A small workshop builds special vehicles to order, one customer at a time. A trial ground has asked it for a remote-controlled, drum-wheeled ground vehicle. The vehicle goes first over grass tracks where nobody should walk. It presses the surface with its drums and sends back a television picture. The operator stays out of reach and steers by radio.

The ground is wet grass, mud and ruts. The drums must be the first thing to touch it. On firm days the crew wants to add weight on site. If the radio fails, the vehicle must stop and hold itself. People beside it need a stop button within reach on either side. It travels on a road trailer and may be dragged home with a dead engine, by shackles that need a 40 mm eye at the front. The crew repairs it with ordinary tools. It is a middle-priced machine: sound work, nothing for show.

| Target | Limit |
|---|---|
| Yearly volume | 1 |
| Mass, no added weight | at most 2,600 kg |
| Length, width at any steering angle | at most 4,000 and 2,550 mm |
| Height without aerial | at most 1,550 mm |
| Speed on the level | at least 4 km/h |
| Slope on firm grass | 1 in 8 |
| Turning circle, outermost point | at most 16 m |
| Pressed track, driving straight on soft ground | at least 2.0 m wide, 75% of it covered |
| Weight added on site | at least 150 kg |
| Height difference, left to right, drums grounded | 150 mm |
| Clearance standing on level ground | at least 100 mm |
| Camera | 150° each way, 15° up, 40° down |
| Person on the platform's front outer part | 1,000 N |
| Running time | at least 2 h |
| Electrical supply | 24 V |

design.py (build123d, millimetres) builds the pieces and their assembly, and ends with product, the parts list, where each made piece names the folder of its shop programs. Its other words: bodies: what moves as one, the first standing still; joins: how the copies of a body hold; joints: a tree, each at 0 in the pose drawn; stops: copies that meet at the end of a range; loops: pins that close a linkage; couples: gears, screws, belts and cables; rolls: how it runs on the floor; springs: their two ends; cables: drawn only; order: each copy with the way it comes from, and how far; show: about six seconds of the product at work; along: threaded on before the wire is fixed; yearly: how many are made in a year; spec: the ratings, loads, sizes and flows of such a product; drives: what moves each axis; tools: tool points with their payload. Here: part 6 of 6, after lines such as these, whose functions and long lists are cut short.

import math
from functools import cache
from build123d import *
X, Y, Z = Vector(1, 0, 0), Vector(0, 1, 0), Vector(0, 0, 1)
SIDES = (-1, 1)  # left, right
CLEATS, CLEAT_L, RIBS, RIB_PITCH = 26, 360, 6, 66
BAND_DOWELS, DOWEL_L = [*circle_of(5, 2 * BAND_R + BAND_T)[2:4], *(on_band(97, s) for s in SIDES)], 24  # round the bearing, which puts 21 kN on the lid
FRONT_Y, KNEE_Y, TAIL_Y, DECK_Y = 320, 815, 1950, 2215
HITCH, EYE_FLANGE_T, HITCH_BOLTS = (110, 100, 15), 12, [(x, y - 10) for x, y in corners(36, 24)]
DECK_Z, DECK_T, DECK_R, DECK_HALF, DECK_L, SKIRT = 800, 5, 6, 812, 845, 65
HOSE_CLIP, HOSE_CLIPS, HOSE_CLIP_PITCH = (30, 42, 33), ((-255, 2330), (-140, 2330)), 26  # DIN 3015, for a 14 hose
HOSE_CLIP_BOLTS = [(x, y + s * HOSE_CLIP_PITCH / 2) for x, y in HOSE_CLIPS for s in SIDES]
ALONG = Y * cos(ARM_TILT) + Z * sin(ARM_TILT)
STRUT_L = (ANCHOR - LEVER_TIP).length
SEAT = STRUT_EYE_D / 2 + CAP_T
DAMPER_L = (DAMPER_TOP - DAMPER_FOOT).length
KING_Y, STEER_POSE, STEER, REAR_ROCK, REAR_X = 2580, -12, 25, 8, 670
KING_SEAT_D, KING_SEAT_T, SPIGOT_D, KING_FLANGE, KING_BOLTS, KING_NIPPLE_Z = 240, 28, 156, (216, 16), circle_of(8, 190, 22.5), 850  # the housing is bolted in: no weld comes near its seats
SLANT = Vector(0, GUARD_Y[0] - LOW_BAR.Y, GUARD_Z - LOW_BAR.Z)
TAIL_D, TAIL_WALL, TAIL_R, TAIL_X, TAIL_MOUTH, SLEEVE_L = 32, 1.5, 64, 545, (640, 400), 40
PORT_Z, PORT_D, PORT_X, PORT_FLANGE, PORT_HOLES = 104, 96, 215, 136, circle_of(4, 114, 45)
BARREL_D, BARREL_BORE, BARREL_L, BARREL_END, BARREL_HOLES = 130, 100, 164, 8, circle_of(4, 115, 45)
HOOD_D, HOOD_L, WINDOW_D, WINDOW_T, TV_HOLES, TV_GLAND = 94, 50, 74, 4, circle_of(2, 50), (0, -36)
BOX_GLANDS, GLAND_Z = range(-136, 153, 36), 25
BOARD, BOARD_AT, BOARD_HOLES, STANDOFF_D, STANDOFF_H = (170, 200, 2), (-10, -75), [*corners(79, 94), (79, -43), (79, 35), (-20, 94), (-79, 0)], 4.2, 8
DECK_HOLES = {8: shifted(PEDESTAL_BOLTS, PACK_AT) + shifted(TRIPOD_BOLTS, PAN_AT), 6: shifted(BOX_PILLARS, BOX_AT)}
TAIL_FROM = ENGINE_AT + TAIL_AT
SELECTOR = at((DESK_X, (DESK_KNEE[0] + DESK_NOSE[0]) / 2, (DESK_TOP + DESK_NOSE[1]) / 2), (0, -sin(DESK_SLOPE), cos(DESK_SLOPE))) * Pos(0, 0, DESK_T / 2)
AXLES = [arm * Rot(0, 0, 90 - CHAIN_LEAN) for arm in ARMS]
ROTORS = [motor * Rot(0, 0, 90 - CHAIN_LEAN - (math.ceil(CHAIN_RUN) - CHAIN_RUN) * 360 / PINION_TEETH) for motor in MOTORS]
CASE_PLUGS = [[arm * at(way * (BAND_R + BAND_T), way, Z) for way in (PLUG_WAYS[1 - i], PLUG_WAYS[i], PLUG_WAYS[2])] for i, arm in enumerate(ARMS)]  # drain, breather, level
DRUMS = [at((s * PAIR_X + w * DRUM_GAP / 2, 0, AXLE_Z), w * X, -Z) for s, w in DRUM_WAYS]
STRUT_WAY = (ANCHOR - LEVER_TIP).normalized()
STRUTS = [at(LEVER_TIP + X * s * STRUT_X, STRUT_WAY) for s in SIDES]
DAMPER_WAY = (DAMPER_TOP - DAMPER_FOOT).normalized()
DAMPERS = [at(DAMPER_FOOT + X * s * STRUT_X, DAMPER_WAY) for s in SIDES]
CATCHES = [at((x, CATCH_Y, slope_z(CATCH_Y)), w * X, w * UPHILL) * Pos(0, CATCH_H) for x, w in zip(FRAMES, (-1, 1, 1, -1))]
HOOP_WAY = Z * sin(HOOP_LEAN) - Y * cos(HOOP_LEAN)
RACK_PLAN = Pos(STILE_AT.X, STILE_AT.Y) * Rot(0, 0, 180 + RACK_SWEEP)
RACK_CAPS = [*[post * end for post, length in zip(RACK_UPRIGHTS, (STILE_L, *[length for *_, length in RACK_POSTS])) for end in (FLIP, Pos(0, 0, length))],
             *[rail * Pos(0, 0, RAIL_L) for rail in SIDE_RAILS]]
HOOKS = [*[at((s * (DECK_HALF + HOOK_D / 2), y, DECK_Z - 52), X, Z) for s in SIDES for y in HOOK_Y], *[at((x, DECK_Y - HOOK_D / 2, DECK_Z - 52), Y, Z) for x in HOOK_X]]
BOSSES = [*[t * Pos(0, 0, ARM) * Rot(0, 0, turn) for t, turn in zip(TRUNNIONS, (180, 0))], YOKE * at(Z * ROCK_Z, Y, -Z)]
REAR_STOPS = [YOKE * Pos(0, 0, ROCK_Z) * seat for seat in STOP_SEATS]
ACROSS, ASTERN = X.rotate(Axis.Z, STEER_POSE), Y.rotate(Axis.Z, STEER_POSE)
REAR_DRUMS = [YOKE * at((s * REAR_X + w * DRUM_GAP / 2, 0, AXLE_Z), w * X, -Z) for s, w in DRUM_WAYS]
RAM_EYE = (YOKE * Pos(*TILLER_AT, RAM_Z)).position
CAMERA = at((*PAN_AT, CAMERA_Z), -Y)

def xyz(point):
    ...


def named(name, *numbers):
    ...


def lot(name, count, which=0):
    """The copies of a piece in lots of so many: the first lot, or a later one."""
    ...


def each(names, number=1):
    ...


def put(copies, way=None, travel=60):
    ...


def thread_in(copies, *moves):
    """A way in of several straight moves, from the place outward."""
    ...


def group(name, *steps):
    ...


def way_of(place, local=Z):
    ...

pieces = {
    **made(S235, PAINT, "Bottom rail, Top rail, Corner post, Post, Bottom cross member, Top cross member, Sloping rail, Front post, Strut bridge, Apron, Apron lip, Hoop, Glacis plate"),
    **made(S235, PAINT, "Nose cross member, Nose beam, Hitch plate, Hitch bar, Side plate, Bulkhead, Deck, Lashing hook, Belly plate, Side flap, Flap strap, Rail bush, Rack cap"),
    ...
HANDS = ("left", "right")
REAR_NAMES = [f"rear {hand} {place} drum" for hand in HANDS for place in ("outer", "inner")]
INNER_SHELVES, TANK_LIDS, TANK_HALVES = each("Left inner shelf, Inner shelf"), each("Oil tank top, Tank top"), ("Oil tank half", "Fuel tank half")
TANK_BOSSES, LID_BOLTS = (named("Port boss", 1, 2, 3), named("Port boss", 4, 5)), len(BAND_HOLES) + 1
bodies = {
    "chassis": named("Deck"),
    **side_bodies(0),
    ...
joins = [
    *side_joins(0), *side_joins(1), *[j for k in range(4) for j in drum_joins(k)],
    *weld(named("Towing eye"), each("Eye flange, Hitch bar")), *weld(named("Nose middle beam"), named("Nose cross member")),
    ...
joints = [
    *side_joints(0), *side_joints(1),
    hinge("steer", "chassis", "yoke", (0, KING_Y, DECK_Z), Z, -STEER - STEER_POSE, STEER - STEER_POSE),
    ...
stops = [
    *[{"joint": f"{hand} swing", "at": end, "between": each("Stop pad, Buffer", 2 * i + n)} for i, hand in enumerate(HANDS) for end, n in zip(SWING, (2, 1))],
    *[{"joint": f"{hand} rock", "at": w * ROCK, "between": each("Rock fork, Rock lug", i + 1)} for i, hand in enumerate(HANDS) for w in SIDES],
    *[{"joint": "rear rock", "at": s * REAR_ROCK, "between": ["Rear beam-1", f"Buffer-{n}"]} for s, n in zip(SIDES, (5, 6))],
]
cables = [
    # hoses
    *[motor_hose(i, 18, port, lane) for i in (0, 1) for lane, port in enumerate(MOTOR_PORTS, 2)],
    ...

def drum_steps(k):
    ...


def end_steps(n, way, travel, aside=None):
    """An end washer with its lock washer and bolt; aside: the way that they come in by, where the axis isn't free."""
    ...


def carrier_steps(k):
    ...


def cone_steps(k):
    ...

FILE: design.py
def case_steps(i):
    n, out, keyed = i + 1, X * SIDES[i], way_of(AXLES[i], X)
    drums = [step for k in (2 * i, 2 * i + 1) for step in (drum_steps(k), put([f"@drum {k + 1}"], way_of(DRUMS[k]), 300), *end_steps(k + 1, way_of(DRUMS[k]), 300))]
    return group(
        f"{HANDS[i]} arm", put(named("Case back", n)), put(named("Case band", n), -out, 100), put(named("Trunnion", n), -out, 100), put(named("Rock fork", n), ALONG, 200),
        put(lot("Lid dowel", len(BAND_DOWELS), i), -out), *[put([copy], way_of(plug)) for copy, plug in zip(each("Drain plug, Breather, Level plug", n), CASE_PLUGS[i])], *carrier_steps(2 * i),
        group(f"axle {n}", put(named("Live axle", n)), put(named("Wheel key", 2 * i + 1), -keyed), put(named("Wheel key", 2 * i + 2), keyed), put(named("Chain wheel", n), out, 250),
              put(named("Wheel spacer", 2 * i + 1), out, 220), put(named("Wheel spacer", 2 * i + 2), -out, 220)),
        put([f"@axle {n}"], -out, 300), *cone_steps(2 * i),
        put(named("Plate gasket", n), out), put(named("Motor plate", n), out), put(lot("Plate washer", 4, i), out), put(lot("Plate bolt", 4, i), out),
        group(f"motor {n}", put(each("Drive motor, Drive motor shaft", n)), put(named("Pinion key", n), way_of(ROTORS[i], X))),
        put(named("Motor gasket", n), out), put([f"@motor {n}"], out, 100), put(lot("Motor lock washer", 4, i), out, 250), put(lot("Motor bolt", 4, i), out, 250), put(named("Chain pinion", n), -out, 220),
        thread_in(named("Pinion set screw", n), way_of(ROTORS[i], X) * 24, out * -220), {"put": named("Roller chain", n), "in_place": "opened"},
        put(named("Case lid", n), -out, 220), put(lot("Lid bolt", LID_BOLTS, i), -out, 220), *carrier_steps(2 * i + 1), *cone_steps(2 * i + 1), put(lot("Hub key", 2, i), keyed, 160), *drums)


def swing_steps(i):
    n, out, outer, inner = i + 1, X * SIDES[i], 2 * i + 1, 2 * i + 2
    return group(
        f"{HANDS[i]} spring unit", put(named("Pivot boss", n)), put(named("Swing shaft", n), -out), put(named("Rock lug", n), out), put(named("Bush", outer), -ALONG, 120), put(named("Bush", inner), ALONG, 120),
        put(named("Grease nipple", n), way_of(BOSSES[i], X)),
        group(f"block {outer}", put(named("Pivot block", outer)), put(named("Bush", 4 + outer), out, 80), put(named("Grease nipple", 3 + outer), -Z)), put([f"@block {outer}"], -out, 400),
        put(named("Lever key", outer), -ALONG, 160), put(named("Lever key", inner), ALONG, 160),
        group(f"lever {n}", put(named("Lever hub", n)), put(named("Spring lever", inner), out, 200), put(named("Spring lever", outer), out, 100), put(named("Stop rocker", n), -out, 100), put(lot("Stop pad", 2, i), Z)),
        put([f"@lever {n}"], -out, 320),
        group(f"block {inner}", put(named("Pivot block", inner)), put(named("Bush", 4 + inner), -out, 80), put(named("Grease nipple", 3 + inner), -Z)), put([f"@block {inner}"], -out, 100),
        *end_steps(7 + i, -out, 60),
        group(f"can {n}", put(named("Can cap", n)), put(named("Strut eye", inner), STRUT_WAY), put(named("Spring can", n), -STRUT_WAY)),
        group(f"strut {n}", put(named("Sleeve cap", n)), put(named("Strut eye", outer), -STRUT_WAY), put(named("Spring sleeve", n), STRUT_WAY), put(named("Outer spring", n), STRUT_WAY, 220),
              put(named("Inner spring", n), STRUT_WAY, 330), put([f"@can {n}"], STRUT_WAY, 220)),
        put([f"@strut {n}"], Z, 150), put(named("Strut pin", 4 * i + 1), out, 300), put(named("Strut circlip", 4 * i + 1), -out, 220))


def front_steps(i):
    n, out = i + 1, X * SIDES[i]
    return [put(lot("Buffer", 2, i), -Z, 330), swing_steps(i), thread_in([f"@{HANDS[i]} spring unit"], Z * -3, Y * -6, Z * -700), put(lot("Block bolt", 4, i), -Z, 330),
            put(named("Strut pin", 4 * i + 2), out, 300), thread_in(named("Strut circlip", 4 * i + 2), out * -12, Z * 100),
            # The pins of the can and of the coil-over go in with the lever at full droop and a jack on it
            {**thread_in(each("Damper body, Damper rod", n), Z * 30, Y * 300, Z * 800), "turn": {"at": xyz(DAMPERS[i].position), "axis": xyz(X), "angle": -24}},
            thread_in(named("Strut pin", 4 * i + 3), out * 215, Z * 400), thread_in(named("Strut circlip", 4 * i + 3), out * -12, Y * 300, Z * 700),
            thread_in(named("Strut pin", 4 * i + 4), out * -120, Z * -260), thread_in(named("Strut circlip", 4 * i + 4), out * 12, Z * -260),
            case_steps(i), put([f"@{HANDS[i]} arm"], -ALONG, 450), *end_steps(5 + i, ALONG, 50, Z * 500)]


def rear_drum_steps(k):
    n, out = k + 1, way_of(REAR_DRUMS[k])
    return group(f"ribbed drum {n}", put(named("Rear hub", n)), put(named("Rear disc", 2 * n - 1), -out), put(named("Rear disc", 2 * n), out), put(named("Drum shell", 4 + n), out, 400),
                 put(lot("Ring rib", RIBS, k), out, 400), put(each("Drum bearing outer, Drum bearing inner", 2 * n - 1), -out, 80), put(named("Bearing spacer", n), out, 340),
                 put(each("Drum bearing outer, Drum bearing inner", 2 * n), out, 80), put(named("Boss spacer", n), -out))


def leg_steps(i):
    n, out = i + 1, ACROSS * SIDES[i]
    return [put(named("Beam cap", n), out), put(named("Leg plate", 2 * i + 1), -ASTERN), put(each("Axle boss, Leg web", n), ASTERN, 150), put(named("Leg plate", 2 * i + 2), ASTERN),
            put(named("Step stay", n), -ASTERN), put(named("Step bar", n), -Z), put(named("Toe plate", n), -ASTERN)]


def rear_pair_steps(i):
    out, outer, inner = ACROSS * SIDES[i], 2 * i + 1, 2 * i + 2
    return [rear_drum_steps(outer - 1), put([f"@ribbed drum {outer}"], out, 400), rear_drum_steps(inner - 1), thread_in([f"@ribbed drum {inner}"], out * -20, Z * -600), put(named("Rear axle", i + 1), out, 900),
            *end_steps(8 + outer, out, 100), *end_steps(8 + inner, -out, 85, Z * -350)]


def tank_steps(i):
    n, half = i + 1, TANK_HALVES[i]
    pipe, tubes, cap = ([], lot("Oil dip tube", 3), named("Dipstick cap")) if i == 0 else ([put(named("Filler pipe"), Z)], lot("Dip tube", 2), named("Filler cap"))
    return [group(f"tank {n}", put(named("Tank floor", n)), put(named("Drain boss", n), -Z), put(named(half, 1), Y, 220), put(named(half, 2), -Y, 220), put([TANK_LIDS[i]], Z), *pipe,
                  put([*named("Filler neck", n), *TANK_BOSSES[i]], Z), put(tubes, Z, 600), put(cap, Z, 250), put(named("Drain plug", 2 + n), -Z)),
            put([f"@tank {n}"], Z, 800), put(lot("Tank bolt", 4, i), Z, 800)]


def capped(copy, way, *caps):
    name = f"capped {copy.lower()}"
    return [group(name, put([copy]), *[put(named("Rack cap", n), way_of(RACK_CAPS[n - 1])) for n in caps]), put([f"@{name}"], way, 600)]


order = [
    # the chassis is welded; its front frame first, whose four block seats are then milled in one set-up
    put(named("Bottom cross member")), put([*lot("Corner post", 2), *named("Post", 9, 10)], Z), put(named("Top cross member"), Z), put([*lot("Outer shelf", 2), *INNER_SHELVES], -Y), put(lot("Front post", 4), -Y),
    put(named("Nose cross member"), -Y, 100), put(lot("Apron", 2), -Y),
    put(lot("Bottom rail", 2), Y), put(lot("Post", 8), Z), put(lot("Post web", 2), Z, 300), put(lot("Top rail", 2), Z), put(named("Top cross member", 2), Z),
    put(lot("Rail bush", 6), -Z), put(named("Rail bush", 7, 8, 9, 10), Z), put(lot("Sloping rail", 4), Z), put(lot("Rail cap", 4), -Y),
    put(lot("Strut bridge", 2), Z, 100), put(lot("Anchor lug", 4), Z, 100), put(lot("Anchor lug", 4, 1), -Z, 100),
    put(lot("Apron lip", 2), -Y), put(lot("Hoop", 2), HOOP_WAY, 150), put(named("Glacis plate"), Z, 200), put(named("Nose middle beam"), -Y), put(lot("Nose beam", 2), -Y, 400), put(lot("Nose cheek", 2), Z, 100),
    put(named("Hitch plate"), -Y), put(named("Bulkhead"), Z, 600), put(lot("Spine", 2), Z, 100), put([*lot("Deck bearer", 2), *named("Spine tie")], Z, 100),
    put(named("Ram beam"), -Z, 500), put(lot("Ram lug", 2), -Z, 500), put(lot("Ram gusset", 2), Z, 200), put(named("Side plate", 1), -X), put(named("Side plate", 2), X),
    put(named("Deck"), Z, 100), put([*lot("Deck corner", 4), *named("Kingpin seat")], Z, 100),
    put(lot("Catch lug", 4), Z), put(lot("Lashing hook", len(HOOKS)), -Z, 600), put(lot("Guard socket", 11), Z, 200), put(each("Pipe stay, Side shield"), X),
    *capped("Rack stile-1", -X, 1, 2), put(lot("Rack tube", 3), way_of(RACK_PLAN, X), 100), *capped("Rack post-1", way_of(RACK_PLAN, Y), 3, 4), *capped("Rack tie-1", way_of(RACK_PLAN, Y), 5, 6),
    *[step for n in (1, 2) for step in capped(f"Side rail-{n}", Z * 0.1 - X, 6 + n)],
    put(each("Aerial post, Conduit stay"), Z), put(named("Aerial plate"), Z), put(named("Conduit"), -X, 900),
    group("desk", put(named("Desk hood")), put(named("Desk cheek", 1), -X), put(named("Button panel"), -Y), put(named("Desk cheek", 2), X)), put(["@desk"], Z, 250),
    *[step for n, catch in enumerate(CATCHES, 1) for step in (group(f"catch {n}", put(named("Wing screw", n)), put(named("Catch nut", n), -way_of(catch))), put([f"@catch {n}"], way_of(catch), 45))],
    group("towing eye", put(named("Eye flange")), put(named("Towing eye"), -Y), put(named("Hitch bar"), Z)), put(["@towing eye"], -Y), put(lot("Hitch bolt", len(HITCH_BOLTS)), -Y),
    # front arms
    *front_steps(0), *front_steps(1),
    # steering and rear drums
    group("kingpin housing", put(named("Kingpin housing")), put(named("Kingpin bearing cup", 1), -Z, 100), put(named("Kingpin bearing cup", 2), Z, 100), put(named("Grease nipple", 8), -Y)),
    put(["@kingpin housing"], Z, 300), put(lot("Housing bolt", len(KING_BOLTS)), Z, 150),
    # the lower cone is pressed onto its land at the bench, with the seal waiting under it; a split driver seats the seal once the yoke is up
    group("yoke", put(named("Yoke plate")), put(named("Kingpin"), Z), put(lot("Yoke cheek", 2), -Z), put(each("Tiller lug, Rocking dowel"), -ASTERN),
          put(named("Kingpin seal"), Z, 250), put(named("Kingpin bearing cone", 1), Z, 250)),
    put(["@yoke"], -Z, 700), put(named("Kingpin bearing cone", 2), Z, 100), put(named("Kingpin nut"), Z, 100), put(named("Cap gasket"), Z), put(named("Kingpin cap"), Z), put(lot("Kingpin cap screw", 4), Z),
    put(each("Steering sensor, Steering sensor shaft"), Z), put(lot("Sensor screw", 2), Z),
    thread_in(each("Steering ram, Steering ram rod"), X * 200, Z * -600), put(each("Ram pin, Anchor pin"), -Z, 550),
    thread_in(named("Ram circlip", 1), Z * 7, X * 60, Z * -600), thread_in(named("Ram circlip", 2), Z * 12, X * -120, Z * -600),
    group("rear frame", put(named("Pivot boss", 3)), put(named("Beam gusset", 1), -ASTERN, 100), put(named("Beam gusset", 2), ASTERN, 100), put(named("Rear beam"), Z, 100), *leg_steps(0), *leg_steps(1),
          put(named("Bush", 9), -ASTERN, 350), put(named("Bush", 10), ASTERN, 100), put(named("Grease nipple", 3), -Z)),
    put(["@rear frame"], -Z, 600), thread_in(named("Rocking pin"), ASTERN * -240, Z * -500), *end_steps(13, ASTERN, 600),
    *[step for n in (1, 2) for step in (group(f"stop {n}", put(named("Stop bar", n)), put(named("Buffer", 4 + n), way_of(REAR_STOPS[n - 1]))), put([f"@stop {n}"], -Z, 450))],
    thread_in(lot("Stop bar bolt", 4), ASTERN * -50, Z * -450), put(lot("Stop bar bolt", 4, 1), ASTERN, 600),
    *rear_pair_steps(0), *rear_pair_steps(1),
    # engine bay
    put(named("Side flap"), -X, 600), put(lot("Flap strap", 2), -X, 600), put([*lot("Flap bolt", 2), *lot("Flap wing screw", 2)], -X, 600), thread_in(lot("Flap nut", 4), X * 80, Z * 400),
    thread_in(lot("Bulkhead grommet", 2), Y * 40, Z * 200), thread_in(named("Earth lug"), Y * -30, Z * 500), thread_in(named("Earth bolt"), Y * -30, Z * 500),
    group("belly", put(named("Belly plate")), put(each("Battery tray, Heat shield"), Z), put(named("Oil cooler"), Z), put(lot("Cooler bolt", 2), Z, 350),
          put(named("Battery", 1), Z), put(named("Battery", 2), Z), put(lot("Tie rod", 2), Z), put(named("Battery clamp"), Z), put(lot("Tie nut", 2), Z)),
    put(["@belly"], -Z, 600), put(lot("Belly bolt", 6), -Z, 300),
    *tank_steps(0), *tank_steps(1),
    group("engine", put(named("Engine")), put(named("Drive pump"), -Y, 200), put(lot("Pump bolt", 2), -Y, 200), put([*lot("Mount rubber", 4), *lot("Mount plate", 8)], -Z),
          *[thread_in(named(name, n, n + 2), Z * 30, Y * s * 300) for name in ("Mount lock washer", "Mount bolt") for n, s in zip((5, 6), SIDES)],
          put(named("Cleaner stay"), Z, 300), put(named("Cleaner bolt"), Z, 300)),
    put(["@engine"], Z, 800), put(lot("Mount lock washer", 4), -Z, 300), put(lot("Mount bolt", 4), -Z, 300),
    group("air cleaner", put(named("Air cleaner")), put(named("Cleaner clamp"), -Z)), put(["@air cleaner"], Z, 400), put(named("Cleaner bolt", 2), -Y, 100),
    group("exhaust", put(named("Tail pipe")), put(named("Pipe nozzle"), X), put(named("Pipe clamp"), -X)), put(["@exhaust"], X, 700),
    {"put": each("Front lagging, Rear lagging"), "in_place": "wound"},
    group("valve shelf", put(named("Valve shelf")), put(named("Valve block"), Z), put(lot("Valve bolt", 4), Z), put(each("Oil filter, Main contactor, Master switch"), -Z), put(lot("Hanger bolt", 6), Z)),
    put(["@valve shelf"], Z, 400), put(lot("Shelf bolt", 4), Z, 300),
    # deck
    group("power pack", put(named("Pedestal")), put(named("Oil pot"), Z), put(lot("Pot bolt", 4), -Z, 200), put(named("Steering valve"), -Z, 200), put(lot("Steering valve bolt", 2), -X, 100),
          put(named("Pump gasket"), X), put(named("Steering pump"), X, 150), *[thread_in(named("Steering pump bolt", k + 1), X * 26, (0, 2 * y, 2 * z)) for k, (y, z) in enumerate(PORT_HOLES)],
          thread_in(named("Suction pipe"), X * -42, Z * 200), put(named("Sight glass"), -Y), put(named("Pot gasket"), Z), put(named("Pot lid"), Z), put(lot("Pot lid bolt", 6), Z),
          put(named("Filler cap", 2), Z)),
    put(["@power pack"], Z, 400), put(lot("Pedestal bolt", 4), Z, 100), put(lot("Hose clip", len(HOSE_CLIPS)), Z), put(lot("Hose clip bolt", len(HOSE_CLIP_BOLTS)), Z),
    # the tilt bearing is pressed onto its pin at the bench; the pin is pressed into the barrel while that is empty, with an anvil in its bore
    group("camera mount", put(named("Camera fork")), put(named("Pan column"), -Z), put(named("Fork cheek"), -X), put(named("Camera barrel"), Z, 150),
          group("tilt pivot", put(named("Tilt pin")), put(each("Tilt bearing outer, Tilt bearing inner"), -X)), put(["@tilt pivot"], X),
          put(each("Gearmotor, Gearmotor shaft", 2), -X), put(lot("Gearmotor bolt", 3, 1), -X, 80), put(named("Tilt cross pin"), Z, 100),
          group("camera back", put(named("Camera back")), put(named("TV camera"), -Y), put([*lot("TV screw", 2), *named("Gland", len(BOX_GLANDS) + 1)], Y)), put(named("Barrel gasket", 2), Y),
          put(["@camera back"], Y, 220), put(lot("Barrel screw", 4, 1), Y), put(named("Barrel gasket"), -Y, 80), put(named("Lens hood"), -Y, 80), put([*lot("Barrel screw", 4), *named("Window")], -Y, 80)),
    group("tripod", put(named("Tripod base")), put(lot("Tripod leg", 3), Z), put(named("Tripod head"), Z), put(each("Gearmotor, Gearmotor shaft"), X.rotate(Axis.Z, 30), 300),
          put(lot("Gearmotor bolt", 3), Z, 220), put(each("Pan bearing outer, Pan bearing inner"), Z)),
    put(["@tripod"], Z, 600), put(lot("Tripod bolt", 3), Z, 500), put(["@camera mount"], Z, 400), put(named("Pan cross pin"), X, 700),
    put(lot("Isolator", 4), Z, 500), thread_in([*lot("Deck nut", len(DECK_HOLES[8])), *lot("Isolator nut", 4)], Z * -70, Y * 800),
    group("control box", put(named("Control box")), put(lot("Box corner", 4), Z), put(lot("Standoff", len(BOARD_HOLES)), -Z), put(lot("Gland", len(BOX_GLANDS)), X), thread_in(lot("Gland nut", len(BOX_GLANDS)), X * -10, Z * 60),
          put(each("Relay board, Receiver, Video transmitter"), Z),
          put([*lot("Board screw", len(BOARD_HOLES)), *lot("Radio screw", 4)], Z), put(lot("Radio nut", 4), -Z)),
    put(["@control box"], Z, 500), put(lot("Box pillar", 4), Z, 500), group("box lid", put(named("Box lid")), put(named("Box gasket"), -Z)), put(["@box lid"], Z, 500), put(lot("Box bolt", 4), Z, 500),
    put(named("Selector switch"), way_of(SELECTOR), 150), put(lot("Selector screw", 2), way_of(SELECTOR), 150), put(each("Stop button, Start button"), -Y, 100), put(named("Stop button", 2, 3), Y),
    thread_in(named("Button nut", 1, 4), Y * 40, Z * -80), thread_in(named("Button nut", 2, 3), Y * -40, Z * -80),
    # guard
    group("guard", put(named("Guard long rod")), put(lot("Guard side rod", 2), Y), put(named("Guard long rod", 2), Y), put(lot("Guard slant rail", 2), -SLANT), put(named("Guard middle bar"), Z, 400), put(named("Guard low bar"), -SLANT),
          put([*lot("Guard post", 9), *lot("Guard low post", 2)], -Z), put(lot("Guard bow", 2), Z)),
    put(["@guard"], Z, 900), put(lot("Socket screw", 4), -Y, 20), put(named("Socket screw", 5, 6, 7), Y), put(named("Socket screw", 8, 10), -X), put(named("Socket screw", 9, 11), X),
    put(named("Whip aerial"), Z, 500), thread_in(named("Aerial nut"), Z * -15, X * 400), put(named("Grommet"), X, 400), put(lot("Deck grommet", 2), Z, 600), put(named("Tarpaulin"), Z, 600),
]

product = {
    "name": "Remote-controlled drum-wheeled ground vehicle",
    "yearly": 1,  # a workshop prototype for trials
    "pieces": pieces,
    "bodies": bodies,
    "joins": joins,
    "joints": joints,
    "stops": stops,
    "loops": [*[{"between": [f"{hand} swing", f"{hand} plunger"], "at": xyz(strut.position), "axis": xyz(X)} for hand, strut in zip(HANDS, STRUTS)],
              *[{"between": [f"{hand} swing", f"{hand} damper rod"], "at": xyz(damper.position + DAMPER_WAY * DAMPER_L), "axis": xyz(X)} for hand, damper in zip(HANDS, DAMPERS)],
              {"between": ["yoke", "ram rod"], "at": xyz(RAM_EYE), "axis": xyz(Z)}],
    "couples": [{"follows": f"{hand} motor", "drive": f"{hand} drive", "between": each("Chain pinion, Chain wheel", i + 1), "belt": f"Roller chain-{i + 1}"} for i, hand in enumerate(HANDS)],
    "springs": [{"copy": f"{name}-{i + 1}", "from": [f"{hand} plunger", xyz(STRUTS[i].position + STRUT_WAY * SEAT)], "to": [f"{hand} spring can", xyz(STRUTS[i].position + STRUT_WAY * (STRUT_L - SEAT))]}
                for i, hand in enumerate(HANDS) for name in ("Outer spring", "Inner spring")],
    "rolls": {"along": [0, -1, 0], "wheels": [*[[f"{hand} drive", *lot("Cleat", 2 * CLEATS, i)] for i, hand in enumerate(HANDS)], *[[name, *lot("Ring rib", RIBS, k)] for k, name in enumerate(REAR_NAMES)]]},
    "drives": [
        *[{"joint": f"{hand} drive", "by": each("Drive motor, Drive motor shaft", i + 1), "rated": 840, "peak": 1050, "speed": 288, "brake": True} for i, hand in enumerate(HANDS)],
        # The lock valves hold the ram and the worms hold the camera: neither has a brake of its own
        {"joint": "steer", "by": each("Steering ram, Steering ram rod"), "rated": 3000, "peak": 3000, "speed": 10, "brake": True},
        {"joint": "pan", "by": each("Gearmotor, Gearmotor shaft", 1), "rated": 15, "peak": 25, "speed": 15, "brake": True},
        {"joint": "tilt", "by": each("Gearmotor, Gearmotor shaft", 2), "rated": 15, "peak": 25, "speed": 15, "brake": True},
    ],
    "tools": [{"on": "Lens hood-1", "at": xyz(CAMERA.position - Y * (BARREL_L / 2 + BARREL_END + HOOD_L)), "payload_kg": 1}],  # a long lens or a lamp
    "cables": cables,
    "order": order,
    "show": [
        {"move": {"steer": -STEER_POSE, "roll": 500, "pan": 50}, "seconds": 1.5},
        {"move": {"roll": 1400, "left swing": 14, "left rock": 6, "tilt": -30, "pan": 0}, "seconds": 1.5},
        {"move": {"roll": 2200, "left swing": 0, "left rock": 0, "right swing": 14, "right rock": -6, "steer": 32, "pan": -70}, "seconds": 1.5},
        {"move": {"roll": 2800, "right swing": 0, "right rock": 0, "steer": 0, "tilt": 10, "pan": 0}, "seconds": 1.5},
    ],
    "spec": {"grams": 2300000, "volts": 24,
             "loads": [{"on": "Deck-1", "newtons": 1000, "way": [0, 0, -1], "at": [720, DECK_Y + 60, DECK_Z]}],  # a man on the deck's wing
             "flows": [{"of": "exhaust gas", "bar": 0.1, "in": xyz(TAIL_FROM + X * 5), "out": xyz((TAIL_MOUTH[0] - 5, TAIL_MOUTH[1], TAIL_FROM.Z)), "bore": 25}]},
}
